We keep losing cleanroom fit-out jobs because we have no dynamic pass box of our own. That's the airlock set in a cleanroom wall, with a door to each room, that flushes small goods with filtered air before they go through. Buyers are pharma and electronics labs. I count on 300 a year. It would sell at about €4,500, so material and labour have to stay under €2,000.

It should take a carton of 400 mm each way, up to 25 kg. Wall builders leave at most 800 wide by 1200 high, and we get 750 of depth over the handles. Their hoist lifts 110 kg. Inside we need ISO class 5, air coming down at 0.35 to 0.55 m/s, and a flush of about a minute. The two rooms are held at different pressures and the box mustn't upset that. It has to stay under 70 dB at a metre. Rooms run from 5 to 40 °C, and the supply is 220 V, 50 Hz.

In normal use both doors must never be open together, and a locked door has to stand a 400 N pull at its handle. In a power cut people must still get the goods out by hand. Doors should swing at least 150°, open for a gloved hand with 50 N at most, and let you see the goods from both rooms. Everything gets wiped daily with 70% alcohol or dilute peroxide. Buyers also expect a germicidal UV lamp, and none of that light may reach people. Filters and blower must be serviced with the box left in the wall, and the filter's state has to be readable from outside. The testers' hoses for feeding aerosol and taking samples end in KF25 flanges.

## Design

**What the numbers ask for**

A 400 mm carton needs margin for hands, so the chamber is 470 wide, 516 deep and 500 high, with a clear opening of 455 x 475. Over that floor, 385 m³/h gives 0.107 m³/s / 0.243 m² = 0.44 m/s. The chamber holds 0.121 m³, so a minute's flush changes its air about 50 times.

The worst mechanical loads are 250 N on the floor and 400 N at the handle of a locked door.

**Main choices**

| Question | Taken | Alternative | Why it loses |
|---|---|---|---|
| Air path | closed loop | draw from one room, blow into the other | moves 6.4 m³ between the rooms at every flush and disturbs their pressures |
| Blower | above the chamber | beside it | scroll (96), inlet space (about 60) and prefilter pocket (30) widen the box to about 770, and the blower ends up behind a post, inside the wall |
| Interlock | hand latch plus electromagnet | rod between the doors | can't hold a door for a timed flush |
| Filter seal | knife edge in gel | flat sponge gasket | 1.74 m x 12 mm at 50 kPa is about 1 kN, on a light frame held at four points |
| Door hinge | pin 8 in front of the face | hidden pivot, as on the upper panels | the panels' pivot stops at 122° at best |

**A loop that leaks the right way**

Air goes from blower through plenum, H14 filter and perforated ceiling to the chamber. It leaves by slotted side walls and prefilters and rises between liner and shell. Each grille has 143 slots; both together open 0.044 m², so air leaves at 2.4 m/s. Side ducts and blower room are under suction, so a leak there draws air in, upstream of the filter.

A closed loop keeps its heat. One minute at 240 W is 14 kJ, which warms 80 kg of mostly steel by about 0.4 K. An endless run could add some 23 K, an estimate still to be tested. Everything in the loop is therefore bought for 70 °C, where a thermostat stops the blower.

The blower weighs 5 kg. Four mounts of 13 N/mm and the outlet seal's 4.5 N/mm let it bounce at about 17 Hz, half the wheel's 35 Hz, so about a third of the shaking force reaches the plenum.

**A filter that leaves through the door**

The 450 mm filter passes the 455 opening and rises between walls that step in to 456. That centres it to ±3 across, and the boxes behind the two locks do the same in depth, while the gel channel leaves ±5 round the 2 mm knife edge. Shouldered posts stop the clamps with the edge 8 deep in 12 of gel. The UV tube lies in a niche behind the step, out of the filter's way.

**One door at a time**

The magnet sits 362 from the hinge axis and the pulled lever's grip about 394. A 400 N pull needs 435 N at the magnet, and the gasket's push on the door some 45 N more, so a 600 N lock is bought. Its pull goes into a 2 mm channel across the door, boxed by the outer skin. At 600 N the bending moment is 57 N m, about 100 MPa beside the nut's hole.

A door counts as shut only when its sensor and the magnet's bond contact agree. Opening either door cuts the UV; 5 mm glass stops that light at the windows. Loss of power frees both magnets and leaves the hand latches.

**A latch for gloves**

The latch presses the gasket with 32 N and the armature's sponge washer with 24 N. The bolt's spring rises from 14 to 32 N over 9.4 mm. The lever works the bolt at 17.5 from its pivot and the hand at 89, so the spring costs the hand 6 N, plus friction. The bolt's nose then clears the roller by 1.4.

**Sheet first, tools only where counts pay**

The cost aim rules out press tools at 300 a year, so the cabinet is laser-cut, folded and welded. The rear end is the front turned half round: sills, rails, end frames and doors share drawings. One hinge half serves frame and door, eight per box. At 2,400 a year it earns a casting tool, as do the latch parts.

Skins are 1.2 mm. Sides, roof, base and liner weigh about 31 kg; at 2 mm they would add 20 kg and use up the hoist's margin.

| Pieces | Material | Process and what it asks |
|---|---|---|
| Shell, liner, doors, panels | stainless 304, 1.2 | laser, brake; inside radius 1.2, but 12 in the liner's coves; corner reliefs |
| End frames, deck, plenum | stainless 304, 2 | laser; folds only on the hood |
| Tapped backing plates | stainless 304, 4 | laser, drilled and tapped |
| Hinges, latch bases, levers, keepers | stainless 304 | investment cast; bores drilled in a jig |
| Bolts, rollers | stainless 420 | turned, bolts also milled; hardened |
| Hinge and bolt bushes | acetal | turned; run dry |
| Blower scroll, inlet ring | zinc-plated DC01 | laser, rolled, spun; cheaper, and upstream of the filter |
| Door gaskets | silicone | extruded, mitred, vulcanised into loops |
| Flat gaskets | foam | die-cut |

**Bought in**

Motor and wheel, filters, glass, magnets, sensors, gauge, lamps, UV parts, switchgear, port clamps and fasteners are bought. The 0 to 500 Pa gauge reads across the filter. An air pressure switch that closes at 80 Pa lets the flush timer run only while air is driven.

**Order of building**

1. Weld pockets, niche and floor bearers to the liner, then plenum, end frames, bulkhead, shell, base, roof and rails.
2. Set the blower on its mounts, then fit tray, wiring and locks.
3. Fit prefilters and grilles, then UV tube, filter and ceiling.
4. Hang the upper panels and doors. Shim each keeper until the gasket is squeezed by 2, then set the armature's screw with the door open.
5. Close the test ports.

**Check against the brief**

| Target | Verdict |
|---|---|
| Carton 400 each way | met: opening 455 x 475, depth 516 |
| 25 kg on the floor | to be tested; two bearers carry the sheet |
| Opening 800 x 1200, depth 750 | met: 690 x 1030, about 660 over lever and turning wing nut, about 746 at worst, with both levers pulled |
| 110 kg | met on estimate: budget 80 kg, but the pieces add up to nearly 92; weigh the first box |
| 0.35 to 0.55 m/s | to be tested; sized for 0.44 |
| ISO class 5 after a minute | to be tested |
| Room pressures | closed loop; shell and seals to be leak-tested |
| 70 dB | to be tested |
| 5 to 40 °C; 220 V, 50 Hz | parts chosen for it; endless running at 40 °C to be tested |
| Never both doors open | designed in while powered, with the board's logic to be tested; by choice, not in a power cut or after the emergency release |
| 400 N at the handle | magnet holds about 510 N there, the gasket's push taken off; the door edge between lever and crossbar is to be tested |
| Goods out in a power cut | met: hand latches only |
| 150° swing | met: 177° |
| 50 N at the lever | to be tested; 6 N plus friction |
| View from both rooms | met: double window in each door |
| Daily wiping | materials chosen for it, except the gauge's acrylic window, which alcohol crazes: it must become glass or another resistant cover; slots and screw heads take more care than plain wall |
| No UV to people | glass and interlock; to be measured |
| Service in the wall | met: filters through the chamber, blower behind the rear panel |
| Filter state; KF25 | met: gauge in front, two KF25 ports |
| 300 a year, under €2,000 | open, not costed: pieces, bought parts and labour must be priced before the first order; served by untooled sheet, shared parts and a plated-steel blower |

Weak spots:
- With a loaded filter (350 Pa, plus 80 Pa of other losses) the wheel works near the top of what its 17.6 m/s tip speed can give. The filter may need changing earlier. Before release, the blower's curve must show at which gauge reading the air falls to 0.35 m/s; the filter is changed by then, or the wheel must grow.
- The flush is timed, not judged by a particle count.
- The front panel shows no screws, but needs a suction lifter to open.
- Each door needs its shims and armature set by hand.

design.py (build123d, millimetres) builds the pieces and their assembly, and ends with product, the parts list, where each made piece names the folder of its shop programs. Its other words: bodies: what moves as one, the first standing still; joins: how the copies of a body hold; joints: a tree, each at 0 in the pose drawn; stops: copies that meet at the end of a range; followers: pushed along until they touch; springs: their two ends; order: each copy with the way it comes from, and how far; show: about six seconds of the product at work; stands: false if it is held, hung or bolted down; mounted: what a wall, door or bench holds; bends: pressed aside as the other moves; carries: the load of its use; yearly: how many are made in a year; spec: the ratings, loads, sizes and flows of such a product; drives: what moves each axis; tools: tool points with their payload; harnesses: wires and cables with their ends, holds and runs, cut to length. Part 1 of 5:

FILE: design.py
"""Dynamic cleanroom pass box: two interlocked doors, and a blower that washes the chamber with HEPA-filtered air."""

from math import cos, radians, sin, sqrt, tan

from build123d import *


# ---------------------------------------------------------------- sizes: cabinet
WIDTH, HEIGHT = 690, 1030
DEPTH = 590
SKIN, PLATE, BAR = 1.2, 2, 4  # sheet gauges; inside bend radius one thickness
SEAM = 0.15  # fitting gap at a welded edge
RELIEF = 0.3  # a bend stops this short of the next one at a corner
POST_W, TOP_RAIL_H, SILL_H = 96, 50, 42
BAY_W = WIDTH - 2 * POST_W
RAIL_SPAN = BAY_W - 0.05  # top rails and sills drop in between the jambs
REBATE = 35  # from the face back to the door's seat
FRAME_LAP = 5  # end frame behind each jamb
LID_FLANGE = 20  # of roof and base
BEARER_W, BEARER_Y = 25, 90
CLEAR = {3: 3.4, 4: 4.5, 6: 6.6}  # clearance holes
CLINCH_D, SINK_D, CROSS_SINK_D = 5.4, 9, 8.4  # hole for an M4 clinch nut; countersinks for ISO 10642 and DIN 965 M4
CLINCH_5_D = 6.4  # hole for an M5 clinch nut
STUD_FLANGE, STUD_MELT = 0.8, 0.03  # a weld stud's flange, and how far it sinks into the sheet
WELD_BUSH_D, WELD_BUSH_L = 8, 12  # tapped M4
WASHER_T, RING_T = 0.8, 0.8  # washer and ring terminal M4

# chamber
CHAMBER_W, FLOOR_Z, COVE_R = 470, 60, 12
CHAMBER_D = DEPTH - 2 * (REBATE + PLATE)
CHAMBER_H, OPENING_H = 500, 475
CEILING_Z = FLOOR_Z + CHAMBER_H
HINGE_LAND = 15  # more seat on the hinge side, where the gasket is set in from the door's edge
GUIDE_Z, GUIDE_STEP, GUIDE_SLOPE = 552, 7, 30  # the walls step in and lead the filter onto its knife edge
GUIDE_W = CHAMBER_W - 2 * GUIDE_STEP
GRILLE_W, GRILLE_H, GRILLE_Z = 506, 382, 313
GRILLE_SCREWS = [(x, y) for x in (-239, 239) for y in (-172, 172)]
SLOT_L, SLOT_W, SLOT_PITCH, SLOT_RISE, SLOT_COLUMNS, SLOT_ROWS = 32, 5, 44, 13.5, 8, 19
PREFILTER_W, PREFILTER_H, PREFILTER_T, PREFILTER_RIM, PREFILTER_PLAY = 370, 280, 20, 12, 2
CLIP_W, CLIP_REACH, CLIP_POST_D, CLIP_POST_L = 10, 16, 7.1, 25  # each prefilter lies between four clinch standoffs, under their turn clips
CLIP_X = (PREFILTER_W + CLIP_POST_D) / 2 + PREFILTER_PLAY
CLIPS = [(x, y) for x in (-CLIP_X, CLIP_X) for y in (-90, 90)]
POCKET_W, POCKET_H, POCKET_D = 400, PREFILTER_H + 2 * PREFILTER_PLAY, 29

# filter bay
HEPA_W, HEPA_H, HEPA_RIM, HEPA_Z = 450, 69, 16, 584
GEL_W, GEL_H, KNIFE_DIP = 12, 12, 8
PLENUM_W = HEPA_W - HEPA_RIM + PLATE
KNIFE_Z, PLENUM_Z = HEPA_Z + HEPA_H - KNIFE_DIP, 720
PLENUM_H = PLENUM_Z - KNIFE_Z
DECK_Z = HEPA_Z + HEPA_H + 4
BAFFLE_W, BAFFLE_H, BAFFLE_LEG_W, BAFFLE_LIP, BAFFLE_FIELD = 170, 35, 25, 10, (10, 11)
FILTER_POSTS = [(x, y) for y in (-240, 240) for x in (-200, 200)]
FILTER_POST_D, FILTER_POST_TAIL, SPIGOT_D, SPIGOT_FIT_D, THREAD_LEAD = 12, 30, 8, 7.8, 0.8
TAP_D, TAP_COLLAR, TAP_L, TAP_BORE, NIPPLE_D, NIPPLE_LEAD, NIPPLE_GROOVE_D, NIPPLE_GROOVE_Z = 12, 6, 19, 3, 6, 0.7, 5, 12
DIFFUSER_PLAY, DIFFUSER_LIP = 2, 10
PERF_D, PERF_PITCH, PERF_RISE, PERF_COLUMNS, PERF_ROWS = 8, 15, 13, 28, 31
PLENUM_TAPS, DECK_TAP = [(-185, -190), (-185, 20)], (-150, -238)  # gauge high and aerosol sample; gauge low
UV_L, UV_D, UV_Z, UV_OUT, UV_SCREW, UV_LEAD, UV_BOSS_D, UV_FOOT_T = 288, 16, 526, 20, 22, 7, 10, 3
UV_SPAN = UV_L + 1  # between the holders
UV_HOLDER_H, UV_PROUD, NICHE_W, NICHE_H = UV_OUT + 9, GUIDE_STEP - 1, 360, 40  # the lamp stays behind the step, out of the filter's way
NICHE_D = UV_HOLDER_H - UV_PROUD
PUSH_IN_D, PUSH_IN_PITCH = 2.6, 3.5  # push-in wire clamps of holders and ballast

# doors
DOOR_W, DOOR_H, DOOR_Z = 491, 542, 317
DOOR_T, DOOR_SWING = 30, 177  # it opens until its lever meets the room's wall
DOOR_GAP = (BAY_W - DOOR_W) / 2
CHANNEL_W, CHANNEL_D, GASKET_SQUEEZE, GASKET_GRIP, GASKET_WALL = 9, 9, 2, 0.15, 0.7  # gasket and its channel
GASKET_H = CHANNEL_D + REBATE - DOOR_T + GASKET_SQUEEZE
GASKET_INSET = 12  # on the hinge side, so that the bulb lands only in the last 5.5 degrees and leans with the door
GASKET_LOOP_W, GASKET_LOOP_H = DOOR_W - GASKET_INSET - 2 * SKIN - CHANNEL_W, DOOR_H - 2 * SKIN - CHANNEL_W  # on its centre line
PANE_W, PANE_H, PANE_R, BORDER, PANE_JOINT = 311, 316, 48, 22, 2
PANE_T, TAPE_T, JOINT_LAP = 5, 1, 3
LEDGE_RIM, LEDGE_TAB, LEDGE_FOOT, LEDGE_SLOPE = 6, 160, 14, 30
HINGE_Z, KNUCKLE_D, KNUCKLE_L, HINGE_OUT, BUSH_FLANGE = (212, 474), 14, 69.5, 8, 2
HINGE_X = -(DOOR_W + DOOR_GAP) / 2
LEAF_T, LEAF_DEPTH, LEAF_SCREW_DEPTH, LEAF_SCREWS = 3, 20, 11, (-24, 0, 24)
HINGE_BORE, HINGE_BORE_L, PINTLE_D, PINTLE_L = 10, 28, 8, 24
PINTLE_SEAT_D, PINTLE_RUN_D, PINTLE_LEAD = HINGE_BORE + 0.04, PINTLE_D - 0.16, 1  # pressed; running in the bush once that is pressed in
BUSH_D, BUSH_LEAD = HINGE_BORE + 0.08, 0.4
LEAF_MID = (BUSH_FLANGE + KNUCKLE_L) / 2

# latch: x from the door's free edge, y up, z out of the face
LATCH_Z, LATCH_L, LATCH_W, LATCH_H = 338, 49, 30, 33
LATCH_FLANGE_W, LATCH_FLANGE_T, LATCH_SCREW_Y, CAST_R = 54, 4, 21, 0.8
LATCH_SCREWS = [(x, y) for x in (-36, -19) for y in (-LATCH_SCREW_Y, LATCH_SCREW_Y)]
BRIDGE_X, TAB_X, TAB_W, LATCH_FLOOR = -7.5, -12.5, 9, 20
LEVER_W, LEVER_T, LEVER_HEEL, LEVER_NOTCH, LEVER_KNEE, LEVER_TIP = 21.5, 8, -9, -15, -110, (-124, 16)
LEVER_NOTCH_W = TAB_W + 1.5
LEVER_PIVOT, LEVER_SWING, LATCH_PIN_D, FINGER_D, FINGER_X = (-21, 28), 31, 4, 6, -18.5
FINGER_RUN, FINGER_SLOT_W = 8, FINGER_D + 1
BOLT_D, BOLT_OUT, BOLT_NOSE, BOLT_TAIL, BOLT_BORE_END = 14, 10.5, 17.5, -24.5, -43
BOLT_RUN_D, BOLT_EDGE, BOLT_FLAT_X, BOLT_LAND, BOLT_BEVEL = BOLT_D - 0.2, 0.3, 2, 1.5, 55
BOLT_RAMP_L, BOLT_RAMP = 2.5, 10  # leads the bolt in behind the roller
BOLT_SEAT_D = 17  # for its bush
BOLT_BUSH_D = BOLT_SEAT_D + 0.08
BOLT_SLOT_L, BOLT_SLOT_W = FINGER_D + 10, FINGER_D + 0.4
BOLT_THROW = (LEVER_PIVOT[1] - BOLT_OUT) * sin(radians(LEVER_SWING)) + (FINGER_X - LEVER_PIVOT[0]) * (1 - cos(radians(LEVER_SWING)))
SPRING_D, SPRING_WIRE, SPRING_FREE, SPRING_COILS = 13, 1.1, 26, 4
KEEPER_X, KEEPER_END, KEEPER_TOP_END, KEEPER_W, KEEPER_H, KEEPER_FLANGE_T = 9, 40, 27.5, 31, 30, 8
KEEPER_SCREWS = [(x, y) for x in (19, 33) for y in (-LATCH_SCREW_Y, LATCH_SCREW_Y)]
SHIM_T, SHIMS = 0.5, 2  # under the keeper; one less draws the door in, one more lets it out
KEEPER_FOOT = SHIMS * SHIM_T
ROLLER_AT, ROLLER_D, ROLLER_L, ROLLER_EDGE = (14.5, 21.5), 10, 21, 0.5
PIVOT_BORE = LATCH_PIN_D + 0.2  # a coiled pin swells between its seats
STILE_W, STILE_EDGE = 55, 3  # the plate behind the latch
BOLT_FLAT = ROLLER_AT[1] - ROLLER_D / 2 - BOLT_OUT  # the shut door rests with this flat on the roller

# interlock
LOCK_X, LOCK_Z, LOCK_W, LOCK_H, LOCK_T, LOCK_FACE_T, LOCK_SCREWS = 115, 556, 80, 28, 22, 3, (-49, 49)
LOCK_NOTCH = 12  # where its leads come out
ARMATURE_W, ARMATURE_H, ARMATURE_T, ARMATURE_PLAY, ARMATURE_SINK = 74, 26, 8, 2, 2.5
CUP_W, CUP_H = ARMATURE_W + 2 * ARMATURE_PLAY, ARMATURE_H + 2 * ARMATURE_PLAY
ARMATURE_PAD_D, ARMATURE_PAD_FREE, ARMATURE_PAD = 24, 10, 7  # a sponge washer presses it onto the magnet with 24 N, and yields as the door is pushed home
ARMATURE_FLOAT = 0.7  # on the latched door the magnet holds it one turn off its screw's head; the screw is set on the hung door, by 1 either way
ARMATURE_FOAM = 3  # the ring round it, as cut
ARMATURE_DEPTH = REBATE - LOCK_FACE_T - ARMATURE_T
SEAT_H = ARMATURE_DEPTH - ARMATURE_PAD - 2 * SKIN
CUP_D = DOOR_T - SEAT_H - 2 * SKIN
SENSOR_X, SENSOR_D, SENSOR_L = 40, 10, 12
LOCK_BOX_W, LOCK_BOX_H, LOCK_BOX_D = 200, 119, 30
LOCK_BOX_AT = (85, DECK_Z - LOCK_BOX_H / 2)
GROMMET_AT, GROMMET_D, GROMMET_BORE = (70, 616), 20, 3.4  # a plug passes the hole

# upper panels and controls
PANEL_W, PANEL_H, PANEL_Z = BAY_W - 3, 386, 785
PANEL_D, PANEL_RETURN = 31, 9
PANEL_SWING = (100, 122)  # the front one opens up to the test ports, the rear one up to its post
PANEL_FIX_X, PANEL_FIX_DEPTH, PANEL_SCREW_L, M4_PITCH = 200, 17, 8, 0.7  # one hidden screw locks the front one
PANEL_CORNERS = [(233, PANEL_Z + y) for y in (-177, 177)]  # two screws draw the rear one's free corners onto posts
PANEL_POST_D, PANEL_POST_L, PANEL_POST_THREAD, PANEL_POST_BORE, PANEL_HOLE = 10, REBATE - SKIN, 8, 12, 5.5
PANEL_SCREW_OFF = round(PANEL_SCREW_L / M4_PITCH) * 360
PIVOT_IN, PIVOT_DEPTH, PIVOT_D, PIVOT_HOLE, PIVOT_BLOCK = 9, 6, 4, 4.3, 18  # it swings on hidden pivots
PIVOT_X = PIVOT_IN - PANEL_W / 2
PIVOT_TAB_W, PIVOT_TAB_L, PIVOT_TAB_DEPTH = 16, 5, 16  # the lower pivot's lug is tenoned through the jamb
CATCH_AT, CATCH_D, CATCH_L = (232, 950), 16, 20  # a magnet holds the front one's free upper corner against the foam's 30 N
STRIKER_D, STRIKER_T = 20, 3
CATCH_BUSH_L = REBATE - SKIN - STRIKER_T - CATCH_L - WASHER_T
PANEL_FOOT = PANEL_Z - PANEL_H / 2
FOAM_T, FOAM_W, FOAM_HINGE_W = 6, 9, 23  # soft silicone foam, 20 kPa when squeezed by a third
SERVICE_W, SERVICE_H, SERVICE_Z = 450, 304, 816
PANEL_EARTH, PLENUM_EARTH, CABINET_EARTH = (-160, 660), (-185, 690), (190, -200)
GAUGE_AT, BEZEL_D, BEZEL_H, DIAL_D, DIAL_OUT = (-127, 795), 121, 8, 105, 0
GAUGE_FOAM_T, GAUGE_SEAL = 3, 2  # the gasket under the bezel, free and squeezed
GAUGE_D, GAUGE_DEPTH, GAUGE_HOLE, GAUGE_FIX_R, GAUGE_FIX = 114, 44, 115, 52.5, (90, 210, 330)
GAUGE_PORTS, NPT_D, BARB_HEX = [(-22, -22), (22, -22)], 10.2, 5  # 1/8 NPT
POINTER_Y, POINTER_L, SCALE_R, SCALE_SWING, SCALE_STEPS = -35, 66, 60, 78, 50
MASK_Y, ZERO_Y = -15, -47
DIAL_SCREWS, POINTER_STOPS = [(-29, -8.5), (29, -8.5)], [(-38.5, 2.5), (38.5, 2.5)]
KEYPAD_AT, KEYPAD_W, KEYPAD_H = (120, 795), 51, 158
OVERLAY_W, OVERLAY_H, OVERLAY_R, OVERLAY_Y, OVERLAY_T = 222, 325, 6, 2.5, 0.5
LCD_W, LCD_H, LCD_Y = 33, 51, 35
KEY_D, KEY_TRAVEL, KEY_X, KEY_TOP, KEY_PITCH = 12, 0.3, (-10, 10), -7.5, 21.5
KEYS = [(x, KEY_TOP - KEY_PITCH * row) for x in KEY_X for row in range(3)]
KEY_PROUD, KEY_CROWN_D, FILM_T = 1, 10, 0.3
SOUND_AT, SOUND_D = (-17, -63.5), 3
KEY_NAMES = ["unlock", "call", "set", "power", "fan", "sterilize"]
LAMP_NAMES = ["power", "run", "unlock"]
LAMPS, LAMP_D, LAMP_HEAD_D, LENS_D = [(x, -118) for x in (-41, 0, 41)], 19, 22, 13
LAMP_L, TAG_L, TAG_PITCH = 22, 7, 8  # a lamp's depth; solder tags and blades
FASCIA_W, FASCIA_H, FASCIA_T, SPACER_L, PCB_T = 78, 184, 2, 10, 1.6
KEYPAD_STUDS, KEYPAD_STUD_D = [(x, y) for x in (-33, 33) for y in (-86, -29, 86)], 3  # clinched flush under the overlay
LINK_PLUG, LAMP_PLUG = (-18, 82), (0, -82)
KEYBOARD_DEPTH = SKIN + FILM_T + FASCIA_T + SPACER_L
RELEASE_D, RELEASE_L, RELEASE_TRAVEL = 22, 44, 4  # emergency release on the rear panel
GLAND_Z, GLAND_D, GLAND_L, CORD_D = 960, 16, 25, 7.2  # mains entry on a rear post

# test ports: clamp flanges KF25
PORT_X, PORT_Z, PORT_OUT = -(WIDTH - POST_W) / 2, (926, 826), 22
KF_D, KF_RIM, KF_BACK, KF_NECK, KF_RECESS, KF_RECESS_H, KF_WEB, KF_BORE = 40, 3, 15, 28, 26.2, 2.5, 3.9, 24
RING_LIP_D, RING_L, CAP_BOSS_D, CAP_OUT, CAP_EDGE, PORT_BORE_L = 26, KF_WEB + 4, 30, 7.5, 0.8, 10
PORT_SPIGOT_D, PORT_SPIGOT_L, PORT_TUBE_D, PORT_TUBE_BORE, PORT_TUBE_L = 16, 10, 10, SPIGOT_D, 150
PORT_BACKING_W, PORT_BACKING_H = POST_W - 8, 170
JAW_R, JAW_BORE, JAW_W, JAW_GAP, JAW_LUG_X, JAW_LUG_T, JAW_LUG_W = 25, 32, 16, 4.5, 39, 8, 12
JAW_HINGE_X, JAW_EAR_R, JAW_BLEND, JAW_SLOT, SWING_X, RIVET_D = -28, 4.5, 6, 5.4, 31, 3
SWING_Y = -JAW_GAP - JAW_LUG_T / 2
WING_W, WING_H, WING_T, WING_EYE_D, WING_STEM_D, WING_TURN = 26, 31, 6, 16, 9, (0, 55)
WING_SLACK, CLAMP_SWING = 4 * 360, 150  # four turns free the swing bolt
SWING_L, SWING_PITCH = 40, 0.8
WING_OFF = (SWING_Y + SWING_L - JAW_GAP - JAW_LUG_T) / SWING_PITCH * 360

# blower: x to the rear, y up, z along the shaft toward the motor
WHEEL_D, WHEEL_BORE, WHEEL_L, WHEEL_BACK, WHEEL_BACK_T, BLADES = 160, 134, 62, 27.5, 1.5, 36
SCROLL_W, SCROLL_FRONT, SCROLL_STEP, SCROLL_FOOT, SCROLL_RIM, TONGUE_X = 92, 132, 14, 102, 4, -42
OUTLET_L = SCROLL_FRONT + TONGUE_X
OUTLET_X = (TONGUE_X - SCROLL_FRONT) / 2
MOUNT_X, MOUNT_Z, MOUNT_EDGE = (-68, 54), 80, 12  # about the blower's centre of mass, so that each is pressed by 7 to 12 N
MOUNTS, MOUNT_D, MOUNT_STUD_L = [(x, z) for x in MOUNT_X for z in (-MOUNT_Z, MOUNT_Z)], 15, 10
MOUNT_H = 24  # under the blower's 5 kg, which bounce at 17 Hz: half the wheel's speed
FOOT_X, FOOT_W = (-152, MOUNT_X[1] + MOUNT_EDGE), 126
OUTLET_GAP, OUTLET_SEAL_W, OUTLET_SEAL_WALL, OUTLET_LOOP = 8, 12, 1.5, 106  # between plenum and foot; the seal in it, and the side of its centre line
INLET_D, INLET_L, INLET_R, INLET_FLANGE_D, INLET_HOLE, INLET_FIX_R = 125, 15, 10, 194, 166, 90
GUARD_R, GUARD_SLOT, GUARD_WEB, GUARD_ROWS = 78, 8, 2, 15
ROTOR_D, ROTOR_FIX_R, STATOR_D, STATOR_FIX_R, STATOR_BOSS = 92, 52.5, 68, 29, 6
CAPACITOR_AT, CAPACITOR_LUG_T, CAPACITOR_DROP = (-100, -30), 3, 27
CAPACITOR_L, CAPACITOR_W, CAPACITOR_T = 47, 38, 26
FAN_Y, FAN_Z = -OUTLET_X, PLENUM_Z + OUTLET_GAP + PLATE + SCROLL_FOOT

# electrical tray: x right, y up from its foot, z to the front
TRAY_W, TRAY_H, TRAY_MID, TRAY_Y = 420, 204, 114, -130
TRAY_SCREWS = [(x, y) for x in (-200, 200) for y in (52, 153)]
BULKHEAD_W, BULKHEAD_Y = 476, TRAY_Y + PLATE + WELD_BUSH_L  # inside
PASS_X, PASS_BORE = 222, 6.5  # cables through the bulkhead
DUCT_L, DUCT_W, DUCT_H, DUCT_WALL, DUCT_Y, DUCT_SCREWS = 400, 25, 40, 1.5, (26, 202), (-170, 0, 170)
DUCT_PITCH, DUCT_SLOT = 12.5, 6
RAIL_AT, RAIL_L, RAIL_W, RAIL_H, RAIL_T, RAIL_SCREWS = (97, 114), 210, 35, 7.5, 1, (-98, 98)  # top-hat rail 35 x 7.5
MODULE, MODULE_H, TERMINAL_W, TERMINAL_H, ENTRY_OUT = 18, 86, 5.2, 48, 16
TERMINAL_TOP, TERMINAL_BAR_L, TERMINAL_SCREWS = 39, 42, [(0, -9), (0, 9)]
SUPPLY_X, CONTACTOR_X, REGULATOR_X, BREAKER_X, END_STOP_X = -65, -37, -9, 28, (-88, 88)
TERMINAL_X = [54.5 + k * TERMINAL_W for k in range(6)]  # live, neutral and earth of the cord, then of the motor
BOARD_AT, BOARD_W, BOARD_H, BOARD_R, STANDOFF_L = (-115, 103), 150, 80, 3, 10
BOARD_PLUGS, BOARD_PLUG_Y, UV_TERMINAL = {"J3": -57, "J5": -37, "J7": -17, "J2": 13, "J4": 30, "J6": 45.5, "J1": 58.5}, -31, (69.5, 16)
BOARD_HOLES = [(x, y) for x in (-70, 0, 70) for y in (-35, 35)]
BALLAST_AT, BALLAST_SCREWS, BALLAST_FOOT_T = (-115, 174), (-68, 68), 2
BALLAST_L, BALLAST_W, BALLAST_ENTRY = 120, 22, 15
PASSES = {"loom": (-PASS_X, DUCT_Y[0]), "UV": (-PASS_X, BALLAST_AT[1]), "motor": (PASS_X, DUCT_Y[1] + 5)}
CORD_PASS = (DUCT_Y[1] + 5, 31)  # up and out, in the bulkhead's right wall
THERMOSTAT_AT, THERMOSTAT_D, THERMOSTAT_H, THERMOSTAT_TAG_Z = (150, -184), 16, 12, 8  # on the plenum
AIR_SWITCH_AT, AIR_SWITCH_D, AIR_SWITCH_NECK, AIR_SWITCH_H = (25, 690), 36, 5, 16  # on the plenum's front wall
AIR_SWITCH_TAG_Z = AIR_SWITCH_NECK + AIR_SWITCH_H / 2

# wiring and hoses
TIE_BASE, TIE_H = 19, 4.5
LOOM_X, LOOM_Y, DOOR_TIE_X, DOOR_PLUG_GAP = -205, -200, 75, 38  # the control loom's ways along the top of the plenum
PIVOT_TIE_X, PANEL_TIES = -120, [(-185, 890), (-40, 940)]  # it crosses to each panel beside the pivots
HOSE_D = 8


# ---------------------------------------------------------------- sketches that recur
def outline(*corners):
    """A face through corners (x, y) or (x, y, radius)."""
    face = Face(Wire.make_polygon([c[:2] for c in corners]))
    for x, y, *radius in corners:
        if radius:
            face = face.fillet_2d(radius[0], [face.vertices().sort_by_distance((x, y))[0]])
    return face if face.normal_at().Z > 0 else -face


def folded(t, *corners):
    """The section of a folded sheet. The metal lies left of the corners; a third number is an inside radius other than t."""
    points = [Vector(c[:2]) for c in corners]
    lefts = [Vector(0, 0, 1).cross(b - a).normalized() for a, b in zip(points, points[1:])]
    near, far = [], []
    for corner, point, before, after in zip(corners, points, lefts[:1] + lefts, lefts + lefts[-1:]):
        across = point + (before + after) * (t / (1 + before.dot(after)))
        inside, turn = (*corner, t)[2], before.cross(after).Z
        radii = ([], []) if abs(turn) < 1e-9 else ([inside + t], [inside]) if turn > 0 else ([inside], [inside + t])
        near.append((point.X, point.Y, *radii[0]))
        far.append((across.X, across.Y, *radii[1]))
    return outline(*near, *far[::-1])


def channel(t, width, legs):
    """A U section with its back on y = 0 and its legs down."""
    return folded(t, (width / 2, -legs), (width / 2, 0), (-width / 2, 0), (-width / 2, -legs))


def border(width, height, band, radius=0):
    """A rectangular ring."""
    with BuildSketch() as ring:
        for inset, mode in ((0, Mode.ADD), (band, Mode.SUBTRACT)):
            if radius > inset:
                RectangleRounded(width - 2 * inset, height - 2 * inset, radius - inset, mode=mode)
            else:
                Rectangle(width - 2 * inset, height - 2 * inset, mode=mode)
    return ring.sketch


def staggered(pitch, rise, columns, rows):
    """A centred field of places; every other row is one short."""
    return [((c - (columns - 1 - r % 2) / 2) * pitch, (r - (rows - 1) / 2) * rise) for r in range(rows) for c in range(columns - r % 2)]


def around(radius, angles=(45, 135, 225, 315)):
    return [(radius * cos(radians(a)), radius * sin(radians(a))) for a in angles]


def pan(width, height, depth):
    """A skin with its face on z = 0 and four flanges folded back, corner to corner for welding."""
    corner = 2 * SKIN + RELIEF  # a bend relief at each corner, which the weld fills
    with BuildPart() as part:
        for plane, across, along in ((Plane.XZ, width, height), (Plane.YZ, height, width)):
            extrude(plane * channel(SKIN, across, depth), along / 2 - corner, both=True)
            with BuildSketch(plane), Locations((0, -depth)), GridLocations(across - SKIN, 0, 2, 1):
                Rectangle(SKIN, depth - corner, align=(Align.CENTER, Align.MIN))
            extrude(amount=along / 2 - SKIN - SEAM, both=True)
    return part.part


UP = (Align.CENTER, Align.CENTER, Align.MIN)
DOWN = (Align.CENTER, Align.CENTER, Align.MAX)


# ---------------------------------------------------------------- shell
def side_panel(hole_d, hole_heights):
    """A side wall with both its posts and jambs: hinges on the post at -y, keeper on the other."""
    face, seat = DEPTH / 2, DEPTH / 2 - REBATE
    with BuildPart() as part:
        extrude(folded(SKIN, (POST_W, seat), (POST_W, face), (0, face), (0, -face), (POST_W, -face), (POST_W, -seat)), HEIGHT)
        with Locations(Plane.YZ.offset(POST_W)), Locations([(LEAF_SCREW_DEPTH - face, z - LEAF_MID + s) for z in HINGE_Z for s in LEAF_SCREWS]):
            Hole(CLEAR[4] / 2, SKIN)
        with Locations((POST_W, PIVOT_TAB_DEPTH - face, PANEL_FOOT - WASHER_T - PLATE)):
            Box(3 * SKIN, PIVOT_TAB_W + SEAM, PLATE + SEAM, align=UP, mode=Mode.SUBTRACT)
        with Locations(Plane.XZ.offset(-face)), Locations([((WIDTH - DOOR_W) / 2 - x, LATCH_Z + y) for x, y in KEEPER_SCREWS]):
            Hole(CLEAR[4] / 2, SKIN)
        with Locations(Plane.XZ.offset(face)), Locations([(POST_W / 2, z) for z in hole_heights]):
            Hole(hole_d / 2 + 0.1, SKIN)
    return part.part


def make_left_side():
    return side_panel(PORT_SPIGOT_D, PORT_Z)


def make_right_side():
    return side_panel(GLAND_D, [GLAND_Z])


def make_closing_sheet():
    # Roof and base, let into the shell and slotted for the jambs
    width, depth = WIDTH - 2 * SKIN, DEPTH - 2 * SKIN
    with BuildPart() as part:
        extrude(Plane.XZ * channel(SKIN, width, LID_FLANGE), depth / 2 - SKIN - RELIEF, both=True)
        Box(width - 2 * (2 * SKIN + RELIEF), depth, SKIN, align=DOWN)
        with GridLocations(BAY_W + SKIN, DEPTH - REBATE, 2, 2):
            Box(SKIN + 2 * SEAM, REBATE + 2 * SEAM, SKIN, align=DOWN, mode=Mode.SUBTRACT)
        beside_jambs = part.edges().filter_by(Axis.Z).filter_by(lambda e: abs(abs(e.center().X) - BAY_W / 2 - SKIN - SEAM) < 0.01)
        fillet(beside_jambs.filter_by(lambda e: abs(e.center().Y) > depth / 2 - 0.01), SKIN)
    return part.part


def make_top_rail():
    with BuildPart() as part:
        extrude(Plane.YZ * folded(SKIN, (TOP_RAIL_H, 0), (0, 0), (0, -REBATE)), RAIL_SPAN / 2, both=True)
    return part.part


def make_sill():
    with BuildPart() as part:
        extrude(Plane.YZ * folded(SKIN, (0, -REBATE), (0, 0), (-SILL_H, 0)), RAIL_SPAN / 2, both=True)
    return part.part


def make_floor_bearer():
    # Stands between base and liner
    with BuildPart() as part:
        extrude(Plane.YZ * channel(SKIN, FLOOR_Z - 2 * SKIN, BEARER_W), CHAMBER_W / 2 - COVE_R, both=True)
    return part.part


def make_end_frame():
    # The seat of a door and of the panel above it
    with BuildPart() as part:
        with BuildSketch():
            with Locations((0, HEIGHT / 2)):
                Rectangle(BAY_W + 2 * FRAME_LAP, HEIGHT - 2 * SKIN)
            with Locations((HINGE_LAND / 2, FLOOR_Z + OPENING_H / 2)):
                RectangleRounded(CHAMBER_W - HINGE_LAND, OPENING_H, COVE_R, mode=Mode.SUBTRACT)
            with Locations((0, SERVICE_Z)):
                RectangleRounded(SERVICE_W, SERVICE_H, COVE_R, mode=Mode.SUBTRACT)
            with Locations((LOCK_X, LOCK_Z)):
                RectangleRounded(LOCK_W + 1, LOCK_H + 1, 1, mode=Mode.SUBTRACT)
        extrude(amount=-PLATE)
        with Locations([(LOCK_X + x, LOCK_Z) for x in LOCK_SCREWS]):
            Hole(CLINCH_D / 2)
        with Locations((SENSOR_X, LOCK_Z)):
            Hole(SENSOR_D / 2)
        with Locations(GROMMET_AT):
            Hole(GROMMET_D / 2)
    return part.part


def make_lock_box():
    # Shuts lock and sensor off from the clean air, and leads the lock's pull into the deck
    return pan(LOCK_BOX_W, LOCK_BOX_H, LOCK_BOX_D)


def make_panel_lug():
    # Takes the front panel's screw, and steps over the panel's gasket
    half, rise, front, step = 14, 28, 8, 7
    with BuildPart() as part:
        extrude(Pos(0, 0, -REBATE) * folded(PLATE, (-half, 0), (half, 0), (half, rise)), REBATE - front)
        with Locations((0, 0, -REBATE)):
            Box(2 * half, 2 * step, step, align=UP, mode=Mode.SUBTRACT)
        with Locations(Plane.XZ), Locations((0, -PANEL_FIX_DEPTH)):
            Hole(CLINCH_D / 2)
    return part.part


def make_panel_post():
    # Tapped M4 and welded to the rear frame, it stops the rear panel at its gasket's squeeze
    with BuildPart() as part:
        Cylinder(PANEL_POST_D / 2, PANEL_POST_L, align=DOWN)
        chamfer(part.edges().sort_by(Axis.Z)[-1], BUSH_LEAD)
        Hole((4 - M4_PITCH) / 2, PANEL_POST_BORE)
        Hole(4 / 2, PANEL_POST_THREAD)
    return part.part


def make_pivot_lug():
    # In the gap over the door, welded behind the jamb, it carries a panel's weight
    jamb, front, back = -BAY_W / 2 - PIVOT_X, PIVOT_DEPTH - 1, PIVOT_DEPTH + FOAM_T + 1 - REBATE
    with BuildPart() as part:
        with BuildSketch():
            add(outline((jamb, front), (jamb, back), (8, back, 3), (8, front, 3)))
            with Locations((jamb, PIVOT_DEPTH - PIVOT_TAB_DEPTH)):
                RectangleRounded(2 * PIVOT_TAB_L, PIVOT_TAB_W, 1)
        extrude(amount=PLATE)
        Hole(PIVOT_HOLE / 2)
    return part.part


def make_pivot_block():
    # Tapped M4, welded into a panel's lower corner
    with BuildPart() as part:
        with BuildSketch(), Locations((2 * SKIN - PIVOT_IN, PIVOT_DEPTH - 2 * SKIN)):
            RectangleRounded(PIVOT_BLOCK, PIVOT_BLOCK, 2, align=(Align.MIN, Align.MAX))
        extrude(amount=-BAR)
        Hole(PIVOT_D / 2)
    return part.part


def tapped_plate(screws, x, width, height):
    # Tapped M4, welded behind a skin
    with BuildPart() as part:
        with BuildSketch(), Locations((x, 0)):
            RectangleRounded(width, height, 3)
        extrude(amount=-BAR)
        with Locations(screws):
            Hole(4 / 2)
    return part.part


def backing(screws, margin):
    xs, ys = zip(*screws)
    return tapped_plate(screws, (min(xs) + max(xs)) / 2, max(xs) - min(xs) + 2 * margin, max(ys) - min(ys) + 2 * margin)


def make_hinge_backing():
    return backing([(0, y) for y in LEAF_SCREWS], 8)


def make_latch_backing():
    """Stiffens the door's free edge, up to the armature's seat."""
    return tapped_plate(LATCH_SCREWS, -STILE_EDGE - STILE_W / 2, STILE_W, 2 * (LOCK_Z - LATCH_Z) - ARMATURE_H)


def make_keeper_backing():
    return backing(KEEPER_SCREWS, 10)


# ---------------------------------------------------------------- chamber
def make_liner():
    """Floor and both walls in one sheet, with coved corners."""
    half, high, knee = CHAMBER_W / 2, DECK_Z - FLOOR_Z, GUIDE_Z - FLOOR_Z
    wall = [(GUIDE_W / 2, high), (GUIDE_W / 2, knee + GUIDE_STEP / tan(radians(GUIDE_SLOPE))), (half, knee), (half, 0, COVE_R)]
    with BuildPart() as part:
        extrude(Plane.XZ * folded(SKIN, *wall, *[(-x, *rest) for x, *rest in wall[::-1]]), CHAMBER_D / 2, both=True)
        with BuildSketch(Plane.YZ), Locations((0, GRILLE_Z - FLOOR_Z)):
            RectangleRounded(POCKET_W, POCKET_H, 1)
            with Locations(GRILLE_SCREWS):
                Circle(CLINCH_D / 2)
        extrude(amount=WIDTH / 2, both=True, mode=Mode.SUBTRACT)
        with BuildSketch(Plane.YZ), Locations((0, UV_Z - FLOOR_Z)):  # for the UV lamp
            RectangleRounded(NICHE_W, NICHE_H, 1)
        extrude(amount=-WIDTH / 2, mode=Mode.SUBTRACT)
    return part.part


def make_lamp_niche():
    # Polished, it is also the UV tube's reflector
    with BuildPart() as part:
        add(pan(NICHE_W + 2 * SKIN, NICHE_H + 2 * SKIN, NICHE_D))
        with GridLocations(UV_SPAN + 2 * UV_SCREW, 0, 2, 1):
            Hole(CLINCH_D / 2)
        with GridLocations(UV_SPAN + 2 * UV_LEAD, 0, 2, 1):
            Hole(UV_BOSS_D / 2 + 0.2)
    return part.part


def make_return_grille():
    """It lies flat on the liner, clear of the prefilter and its clips."""
    with BuildPart() as part:
        with BuildSketch():
            RectangleRounded(GRILLE_W, GRILLE_H, 4)
            with Locations(grille_slots):
                SlotOverall(SLOT_L, SLOT_W, mode=Mode.SUBTRACT)
            with Locations(GRILLE_SCREWS):
                Circle(CLEAR[4] / 2, mode=Mode.SUBTRACT)
        extrude(amount=SKIN)
    return part.part


def make_prefilter_pocket():
    with BuildPart() as part:
        add(pan(POCKET_W + 2 * SKIN, POCKET_H + 2 * SKIN, POCKET_D))
        with BuildSketch():
            RectangleRounded(PREFILTER_W - 2 * PREFILTER_RIM, PREFILTER_H - 2 * PREFILTER_RIM, 4)
        extrude(amount=-SKIN, mode=Mode.SUBTRACT)
        with Locations(CLIPS):
            Hole(CLIP_POST_D / 2)
    return part.part


def make_prefilter_clip():
    # Screwed down on its standoff, it presses the prefilter's rim; slackened, it turns aside
    half = CLIP_W / 2
    with BuildPart() as part:
        extrude(outline((-half, -half, 4), (CLIP_REACH, -half, 4), (CLIP_REACH, half, 4), (-half, half, 4)), PLATE)
        Hole(CLEAR[4] / 2)
    return part.part


def make_prefilter_gasket():
    # Stuck to the prefilter, it centres it in its pocket. At its free thickness; the clips squeeze it by a third
    with BuildPart() as part:
        extrude(border(PREFILTER_W + 2 * PREFILTER_PLAY, PREFILTER_H + 2 * PREFILTER_PLAY, FOAM_W, 1), FOAM_T)
    return part.part


def make_prefilter_frame():
    with BuildPart() as part:
        extrude(border(PREFILTER_W, PREFILTER_H, PREFILTER_RIM), -PREFILTER_T)
        with Locations((0, 0, -1)):
            Box(PREFILTER_W - 2, PREFILTER_H - 2, PREFILTER_T - 2, align=DOWN, mode=Mode.SUBTRACT)
    return part.part


def make_prefilter_mat():
    with BuildPart() as part:
        with Locations((0, 0, -1)):
            Box(PREFILTER_W - 2, PREFILTER_H - 2, PREFILTER_T - 2, align=DOWN)
    return part.part


def make_uv_tube():
    # T5 tube with G5 caps
    with BuildPart() as part:
        Cylinder(UV_D / 2, UV_L, rotation=(0, 90, 0))
        with Locations([(x, 0, z) for x in (-UV_L / 2, UV_L / 2) for z in (-2.4, 2.4)]):
            Cylinder(1.2, 14, rotation=(0, 90, 0))
    return part.part


def make_uv_holder():
    # G5 holder, its face on x = 0; a boss with two push-in clamps reaches through the wall
    with BuildPart() as part:
        extrude(Plane.YZ * outline((-9, 0), (9, 0), (9, UV_HOLDER_H, 8), (-9, UV_HOLDER_H, 8)), 2 * UV_LEAD)
        extrude(outline((0, -9), (UV_SCREW + 7, -9, 4), (UV_SCREW + 7, 9, 4), (0, 9)), UV_FOOT_T)
        with Locations((UV_LEAD, 0, -UV_FOOT_T)):
            Cylinder(UV_BOSS_D / 2, UV_FOOT_T, align=UP)
            with GridLocations(0, PUSH_IN_PITCH, 1, 2):
                Hole(PUSH_IN_D / 2, 8)
        with Locations((0, 0, UV_OUT - 3.6)):
            Box(16, 2.4, 7, align=UP, mode=Mode.SUBTRACT)
            Box(16, 1.6, 20, align=UP, mode=Mode.SUBTRACT)
        with Locations((UV_SCREW, 0)):
            Hole(CLEAR[4] / 2)
    return part.part


# ---------------------------------------------------------------- filter bay
def make_deck():
    """Closes the clean side round the plenum."""
    with BuildPart() as part:
        with BuildSketch():
            Rectangle(CHAMBER_W + 2 * FRAME_LAP, CHAMBER_D)
            Rectangle(PLENUM_W + SEAM, PLENUM_W + SEAM, mode=Mode.SUBTRACT)
        extrude(amount=PLATE)
        with Locations(*FILTER_POSTS, DECK_TAP):
            Hole(SPIGOT_D / 2)
    return part.part


def make_plenum_hood():
    """Top and two walls; their lower edges are the knife edge."""
    with BuildPart() as part:
        extrude(Plane.YZ * channel(PLATE, PLENUM_W, PLENUM_H), PLENUM_W / 2 - PLATE, both=True)
        with BuildSketch():
            RectangleRounded(SCROLL_W, OUTLET_L, 2)
        extrude(amount=-PLATE, mode=Mode.SUBTRACT)
        with Locations(*[(z, FAN_Y + x) for x, z in MOUNTS], THERMOSTAT_AT):
            Hole(CLINCH_D / 2)
        with Locations(PLENUM_TAPS):
            Hole(SPIGOT_D / 2)
        with Locations(Plane.XZ.offset(PLENUM_W / 2)), Locations((0, -PLENUM_Z)), Locations(AIR_SWITCH_AT):
            Hole(CLINCH_5_D / 2, PLATE)
    return part.part


def make_plenum_end():
    half = PLENUM_W / 2
    with BuildPart() as part:
        extrude(outline((-half, -PLENUM_H), (half, -PLENUM_H), (half, 0, 2 * PLATE), (-half, 0, 2 * PLATE)), -PLATE)
    return part.part


def make_baffle():
    """Breaks the blower's jet before it meets the filter."""
    with BuildPart() as part:
        extrude(Plane.YZ * channel(SKIN, BAFFLE_W, BAFFLE_H), BAFFLE_W / 2, both=True)
        with Locations(staggered(PERF_PITCH, PERF_RISE, *BAFFLE_FIELD)):
            Hole(PERF_D / 2, SKIN)
        with Locations((0, 0, -BAFFLE_LIP)):
            Box(BAFFLE_W - 2 * BAFFLE_LEG_W, BAFFLE_W, BAFFLE_H, align=DOWN, mode=Mode.SUBTRACT)
    return part.part


def make_filter_post():
    """Its shoulder stops the clamp, so that the knife edge stays off the bottom of the gel. Tail M6."""
    drop = DECK_Z - HEPA_Z
    with BuildPart() as part:
        Cylinder(SPIGOT_FIT_D / 2, PLATE, align=UP)
        Cylinder(FILTER_POST_D / 2, drop, align=DOWN)
        Cylinder(6 / 2, drop + FILTER_POST_TAIL, align=DOWN)
        chamfer(part.edges().sort_by(Axis.Z)[0], THREAD_LEAD)
    return part.part


def make_filter_clamp():
    with BuildPart() as part:
        extrude(outline((-10, -10, 6), (10, -10, 6), (10, 27, 4), (-10, 27, 4)), -BAR)
        Hole(CLEAR[6] / 2)
    return part.part


def make_hepa_frame():
    gel_w = HEPA_W - HEPA_RIM + GEL_W
    with BuildPart() as part:
        extrude(border(HEPA_W, HEPA_W, HEPA_RIM), HEPA_H)
        extrude(Pos(0, 0, HEPA_H) * border(gel_w, gel_w, GEL_W), -GEL_H, mode=Mode.SUBTRACT)
        extrude(Pos(0, 0, 3) * border(HEPA_W, HEPA_W, HEPA_RIM - 2), HEPA_H - GEL_H - 5, mode=Mode.SUBTRACT)
    return part.part


def make_hepa_gel():
    """As the knife edge parts it."""
    gel_w = HEPA_W - HEPA_RIM + GEL_W
    with BuildPart() as part:
        extrude(border(gel_w, gel_w, GEL_W), -GEL_H)
        extrude(border(PLENUM_W, PLENUM_W, PLATE), -KNIFE_DIP, mode=Mode.SUBTRACT)
    return part.part


def make_hepa_pack():
    # Pleated glass-fibre paper; half of its pleats are drawn
    width, folds, low, high, paper = HEPA_W - 2 * HEPA_RIM, 120, 4, 44, 10
    wave = [(width * (k / folds - 0.5), high if k % 2 else low) for k in range(folds + 1)]
    with BuildPart() as part:
        extrude(Plane.XZ * outline(*wave, *[(x, z + paper) for x, z in wave[::-1]]), width / 2, both=True)
    return part.part


def make_diffuser():
    """The chamber's ceiling, notched for the lock boxes."""
    half = GUIDE_W / 2 - DIFFUSER_PLAY
    with BuildPart() as part:
        extrude(Plane.XZ * folded(SKIN, (-half, DIFFUSER_LIP), (-half, 0), (half, 0), (half, DIFFUSER_LIP)), CHAMBER_D / 2 - DIFFUSER_PLAY, both=True)
        with BuildSketch(), Locations((LOCK_BOX_AT[0], -CHAMBER_D / 2), (-LOCK_BOX_AT[0], CHAMBER_D / 2)):
            RectangleRounded(LOCK_BOX_W + 2 * DIFFUSER_PLAY, 2 * (LOCK_BOX_D + DIFFUSER_PLAY), 3)
        extrude(amount=SKIN, mode=Mode.SUBTRACT)
        with Locations(FILTER_POSTS):
            Hole(CLEAR[6] / 2)
        with Locations(diffuser_holes):
            Hole(PERF_D / 2, 2 * SKIN)
    return part.part


def make_pressure_tap():
    """A welded nipple for hose of 5 bore, which grips in its groove."""
    with BuildPart() as part:
        Cylinder(SPIGOT_FIT_D / 2, PLATE, align=DOWN)
        Cylinder(TAP_D / 2, TAP_COLLAR, align=UP)
        Cylinder(NIPPLE_D / 2, TAP_L, align=UP)
        chamfer(part.edges().sort_by(Axis.Z)[-1], NIPPLE_LEAD)
        with Locations((0, 0, NIPPLE_GROOVE_Z)):
            add(sleeve(NIPPLE_D, NIPPLE_GROOVE_D, 2), mode=Mode.SUBTRACT)
        Hole(TAP_BORE / 2)
    return part.part


# ---------------------------------------------------------------- doors: x right, y up, z out of the face
def window_hole():
    with BuildSketch() as hole:
        RectangleRounded(PANE_W + 2 * PANE_JOINT, PANE_H + 2 * PANE_JOINT, PANE_R + PANE_JOINT)
    return hole.sketch


def make_door_outer_skin():
    with BuildPart() as part:
        add(pan(DOOR_W, DOOR_H, DOOR_T))
        extrude(window_hole(), -SKIN, mode=Mode.SUBTRACT)
        with Locations((DOOR_W / 2, LATCH_Z - DOOR_Z)), Locations(LATCH_SCREWS):
            Hole(CLEAR[4] / 2)
        with Locations(Plane.YZ.offset(-DOOR_W / 2)), Locations([(z + LEAF_MID + s - DOOR_Z, -LEAF_SCREW_DEPTH) for z in HINGE_Z for s in LEAF_SCREWS]):
            Hole(CLEAR[4] / 2, SKIN)
    return part.part


def make_door_inner_skin():
    # Its stepped edges form the gasket's channel with the outer skin's flanges and the edge strip
    corner, x, y = 2 * SKIN + RELIEF, (GASKET_LOOP_W + CHANNEL_W) / 2, (GASKET_LOOP_H + CHANNEL_W) / 2
    foot = CHANNEL_W + SKIN - corner
    with BuildPart() as part:
        for plane, edge, along in ((Plane.XZ.shift_origin((GASKET_INSET / 2, 0, 0)), x, y), (Plane.YZ.offset(GASKET_INSET / 2), y, x)):
            step = edge - CHANNEL_W
            section = folded(SKIN, (-edge, CHANNEL_D), (-step, CHANNEL_D), (-step, 0), (step, 0), (step, CHANNEL_D), (edge, CHANNEL_D))
            extrude(plane * section, along - CHANNEL_W - corner, both=True)
            with BuildSketch(plane), Locations((0, corner)), GridLocations(2 * step - SKIN, 0, 2, 1):
                Rectangle(SKIN, CHANNEL_D + SKIN - 2 * corner, align=(Align.CENTER, Align.MIN))
            extrude(amount=along - CHANNEL_W - SKIN - SEAM, both=True)
            with BuildSketch(plane), Locations((0, CHANNEL_D)), GridLocations(2 * edge - foot, 0, 2, 1):
                Rectangle(foot, SKIN, align=(Align.CENTER, Align.MIN))
            extrude(amount=along - (foot + SEAM if edge == x else 0), both=True)
        extrude(window_hole(), SKIN, mode=Mode.SUBTRACT)
        with BuildSketch(), Locations((LOCK_X, LOCK_Z - DOOR_Z)):
            RectangleRounded(CUP_W, CUP_H, 1)
        extrude(amount=SKIN, mode=Mode.SUBTRACT)
        with Locations((SENSOR_X, LOCK_Z - DOOR_Z)):
            Hole(SENSOR_D / 2)
    return part.part


def make_door_edge_strip():
    # Closes the door's back on the hinge side, and is the outer wall of the gasket's channel there
    with BuildPart() as part:
        extrude(Plane.XZ * folded(SKIN, (0, 0), (GASKET_INSET, 0), (GASKET_INSET, CHANNEL_D + SKIN)), DOOR_H / 2 - SKIN, both=True)
    return part.part


def make_glazing_ledge():
    # Carries a pane flush with its skin, on four joggled tabs
    x, y, joggle = PANE_W / 2 + LEDGE_RIM, PANE_H / 2 + LEDGE_RIM, PANE_T + TAPE_T - SKIN
    with BuildPart() as part:
        extrude(border(2 * x, 2 * y, BORDER + LEDGE_RIM, PANE_R + LEDGE_RIM), -SKIN)
        for turn, edge in ((0, x), (90, y), (180, x), (270, y)):
            root = edge + 2
            knee = root + joggle / tan(radians(LEDGE_SLOPE))
            tab = folded(SKIN, (knee + LEDGE_FOOT, joggle), (knee, joggle), (root, 0), (edge, 0))
            extrude(Rot(0, 0, turn) * (Plane.XZ * tab), LEDGE_TAB / 2, both=True)
    return part.part


def make_window_collar():
    """A strip, rolled at the corners and butted at the top, that lines the opening between the panes."""
    inset = BORDER - SKIN
    with BuildPart() as part:
        extrude(border(PANE_W - 2 * inset, PANE_H - 2 * inset, SKIN, PANE_R - inset), DOOR_T / 2 - PANE_T - TAPE_T - SKIN, both=True)
        with Locations((0, PANE_H / 2 - inset)):
            Box(RELIEF, BORDER, DOOR_T, mode=Mode.SUBTRACT)
    return part.part


def make_glazing_tape():
    with BuildPart() as part:
        extrude(border(PANE_W, PANE_H, BORDER, PANE_R), -TAPE_T)
    return part.part

def make_glazing_sealant():
    """Silicone, struck off flush. All round the window it joins the pane's edge, the skin and the ledge."""
    with BuildPart() as part:
        for width, top in ((PANE_JOINT, 0), (PANE_JOINT + JOINT_LAP, SKIN)):
            extrude(Pos(0, 0, -top) * border(PANE_W + 2 * width, PANE_H + 2 * width, width, PANE_R + width), top - PANE_T - TAPE_T)
    return part.part


def make_window_pane():
    with BuildPart() as part:
        with BuildSketch():
            RectangleRounded(PANE_W, PANE_H, PANE_R)
        extrude(amount=-PANE_T)
    return part.part


def hollow_d(width, height, foot, crown, wall):
    """A seal's section: a thin bulb on a solid foot."""
    half = width / 2
    hollow = [(half - wall, foot, 1), (half - wall, height - wall, crown - wall)]
    with BuildSketch() as section:
        add(outline((-half, 0, 1.2), (half, 0, 1.2), (half, height, crown), (-half, height, crown)))
        add(outline(*hollow, *[(-x, *rest) for x, *rest in hollow[::-1]]), mode=Mode.SUBTRACT)
    return section.sketch


def gasket_section():
    # Of 40 Shore A. Its foot is a little wider than the channel; its bulb yields to 32 N at the latch
    return hollow_d(CHANNEL_W + 2 * GASKET_GRIP, GASKET_H, CHANNEL_D - 1, 4, GASKET_WALL)


def gasket_strip(section, length):
    """Mitred at both ends, where it is vulcanised to its neighbours; its long edge lies toward +y."""
    with BuildPart() as part:
        extrude(Plane.YZ * section, length, both=True)
        extrude(outline((0, -length / 2), (length, length / 2), (-length, length / 2)), length, both=True, mode=Mode.INTERSECT)
    return part.part


def make_door_gasket_level():
    return gasket_strip(gasket_section(), GASKET_LOOP_W)


def make_door_gasket_upright():
    return gasket_strip(gasket_section(), GASKET_LOOP_H)


def hinge_casting():
    """Knuckle with a flag that lies hidden in the door's gap. Turned over, it serves the door."""
    with BuildPart() as part:
        Cylinder(KNUCKLE_D / 2, KNUCKLE_L, align=DOWN)
        fillet(part.edges().sort_by(Axis.Z)[0], 2)
        flag = outline((0, -2.5), (0, 2.5 - KNUCKLE_L), (HINGE_OUT + LEAF_DEPTH, 2.5 - KNUCKLE_L, 3), (HINGE_OUT + LEAF_DEPTH, -2.5, 3))
        extrude(Plane.YZ.offset(-DOOR_GAP / 2) * flag, LEAF_T)
    return part.part


def make_hinge_half():
    with BuildPart() as part:
        add(hinge_casting())
        Hole(HINGE_BORE / 2, HINGE_BORE_L)
        with Locations(Plane.YZ.offset(LEAF_T - DOOR_GAP / 2)), Locations([(HINGE_OUT + LEAF_SCREW_DEPTH, s - KNUCKLE_L / 2) for s in LEAF_SCREWS]):
            CounterSinkHole(CLEAR[4] / 2, SINK_D / 2, LEAF_T, 90)
    return part.part


def make_hinge_pin():
    # Pressed into the lower knuckle
    with BuildPart() as part:
        Cylinder(PINTLE_SEAT_D / 2, PINTLE_L, align=DOWN)
        Cylinder(PINTLE_RUN_D / 2, PINTLE_L, align=UP)
        ends = part.edges().filter_by(GeomType.CIRCLE).sort_by(Axis.Z)
        chamfer([ends[0], ends[-1]], PINTLE_LEAD)
    return part.part


def make_hinge_bush():
    """Its flange bears the door's weight."""
    with BuildPart() as part:
        Cylinder(KNUCKLE_D / 2, BUSH_FLANGE, align=UP)
        Cylinder(BUSH_D / 2, PINTLE_L, align=UP)
        chamfer(part.edges().sort_by(Axis.Z)[-1], BUSH_LEAD)
        Hole(PINTLE_D / 2)
    return part.part


# ---------------------------------------------------------------- latch
def root_fillets(start, end, y, z):
    """Along x, where a casting's two flanks stand on its flange."""
    section = outline((y + 2 * CAST_R, z), (y, z, CAST_R), (y, z + 2 * CAST_R), (y - CAST_R, z - CAST_R))
    strip = Solid.extrude(Plane.YZ.offset(start) * section, (end - start, 0, 0))
    return [strip, strip.mirror(Plane.XZ)]


def cast_flange(plan, foot, top):
    """With its upper edge rounded."""
    with BuildPart() as part:
        extrude(Pos(0, 0, foot) * plan, top - foot)
        fillet(part.edges().group_by(Axis.Z)[-1], CAST_R)
    return part.part


def finger_slot():
    # For the lever's finger
    with BuildSketch() as slot, Locations((FINGER_X - FINGER_RUN / 2, 0)):
        SlotCenterToCenter(FINGER_RUN, FINGER_SLOT_W)
    return slot.sketch


def latch_base_casting():
    """Two cheeks for the lever, over a block for bolt and spring."""
    waist, wing, slope = LATCH_W / 2, LATCH_FLANGE_W / 2, 18
    with BuildPart() as part:
        extrude(Plane.XZ * outline((-LATCH_L, 0), (0, 0), (0, LATCH_H, 1.5), (slope - LATCH_L, LATCH_H, 6), (-LATCH_L, LATCH_H - slope, 3)), waist, both=True)
        fillet(part.faces().filter_by(Axis.Y).edges().filter_by(lambda e: e.center().Z > 0.01), CAST_R)
        side = [(-CAST_R, waist - CAST_R), (-12, wing, 3), (7 - LATCH_L, wing, 3), (CAST_R - LATCH_L, waist - CAST_R)]
        add(cast_flange(outline(*side, *[(x, -y, *r) for x, y, *r in side[::-1]]), 0, LATCH_FLANGE_T))
        add(root_fillets(3 - LATCH_L, -4, waist, LATCH_FLANGE_T))
        with BuildSketch(Plane.XY.offset(LATCH_FLOOR)):
            with Locations((BRIDGE_X, 0)):
                Rectangle(LATCH_L, LEVER_W + 1, align=(Align.MAX, Align.CENTER))
                RectangleRounded(2 * (BRIDGE_X - TAB_X), TAB_W, 0.8, mode=Mode.SUBTRACT)
        extrude(amount=LATCH_H, mode=Mode.SUBTRACT)
        floor = part.edges().filter_by_position(Axis.Z, LATCH_FLOOR - 0.01, LATCH_FLOOR + 0.01).sort_by(Axis.X)
        fillet(floor[1:], 0.5)
        extrude(Pos(0, 0, LATCH_FLOOR) * finger_slot(), BOLT_OUT - LATCH_FLOOR, mode=Mode.SUBTRACT)
        fillet(part.edges(Select.LAST).group_by(Axis.Z)[0], CAST_R)
    return part.part


def make_latch_base():
    with BuildPart() as part:
        add(latch_base_casting())
        with Locations(Plane.YZ), Locations((0, BOLT_OUT)):
            Hole(BOLT_SEAT_D / 2, -BOLT_BORE_END)
        with Locations(Plane.XZ), Locations(LEVER_PIVOT):
            Hole(LATCH_PIN_D / 2)
        with Locations((0, 0, LATCH_FLANGE_T)), Locations(LATCH_SCREWS):
            CounterSinkHole(CLEAR[4] / 2, CROSS_SINK_D / 2, LATCH_FLANGE_T, 90)
    return part.part


def make_bolt_bush():
    # Lines the base's bore, so that the bolt runs dry
    with BuildPart() as part:
        with BuildSketch(Plane.YZ):
            Circle(BOLT_BUSH_D / 2)
        extrude(amount=BOLT_BORE_END)
        chamfer(part.edges().sort_by(Axis.X)[0], BUSH_LEAD)
        with Locations(Plane.YZ):
            Hole(BOLT_D / 2)
        extrude(finger_slot(), BOLT_SEAT_D, mode=Mode.SUBTRACT)
    return part.part
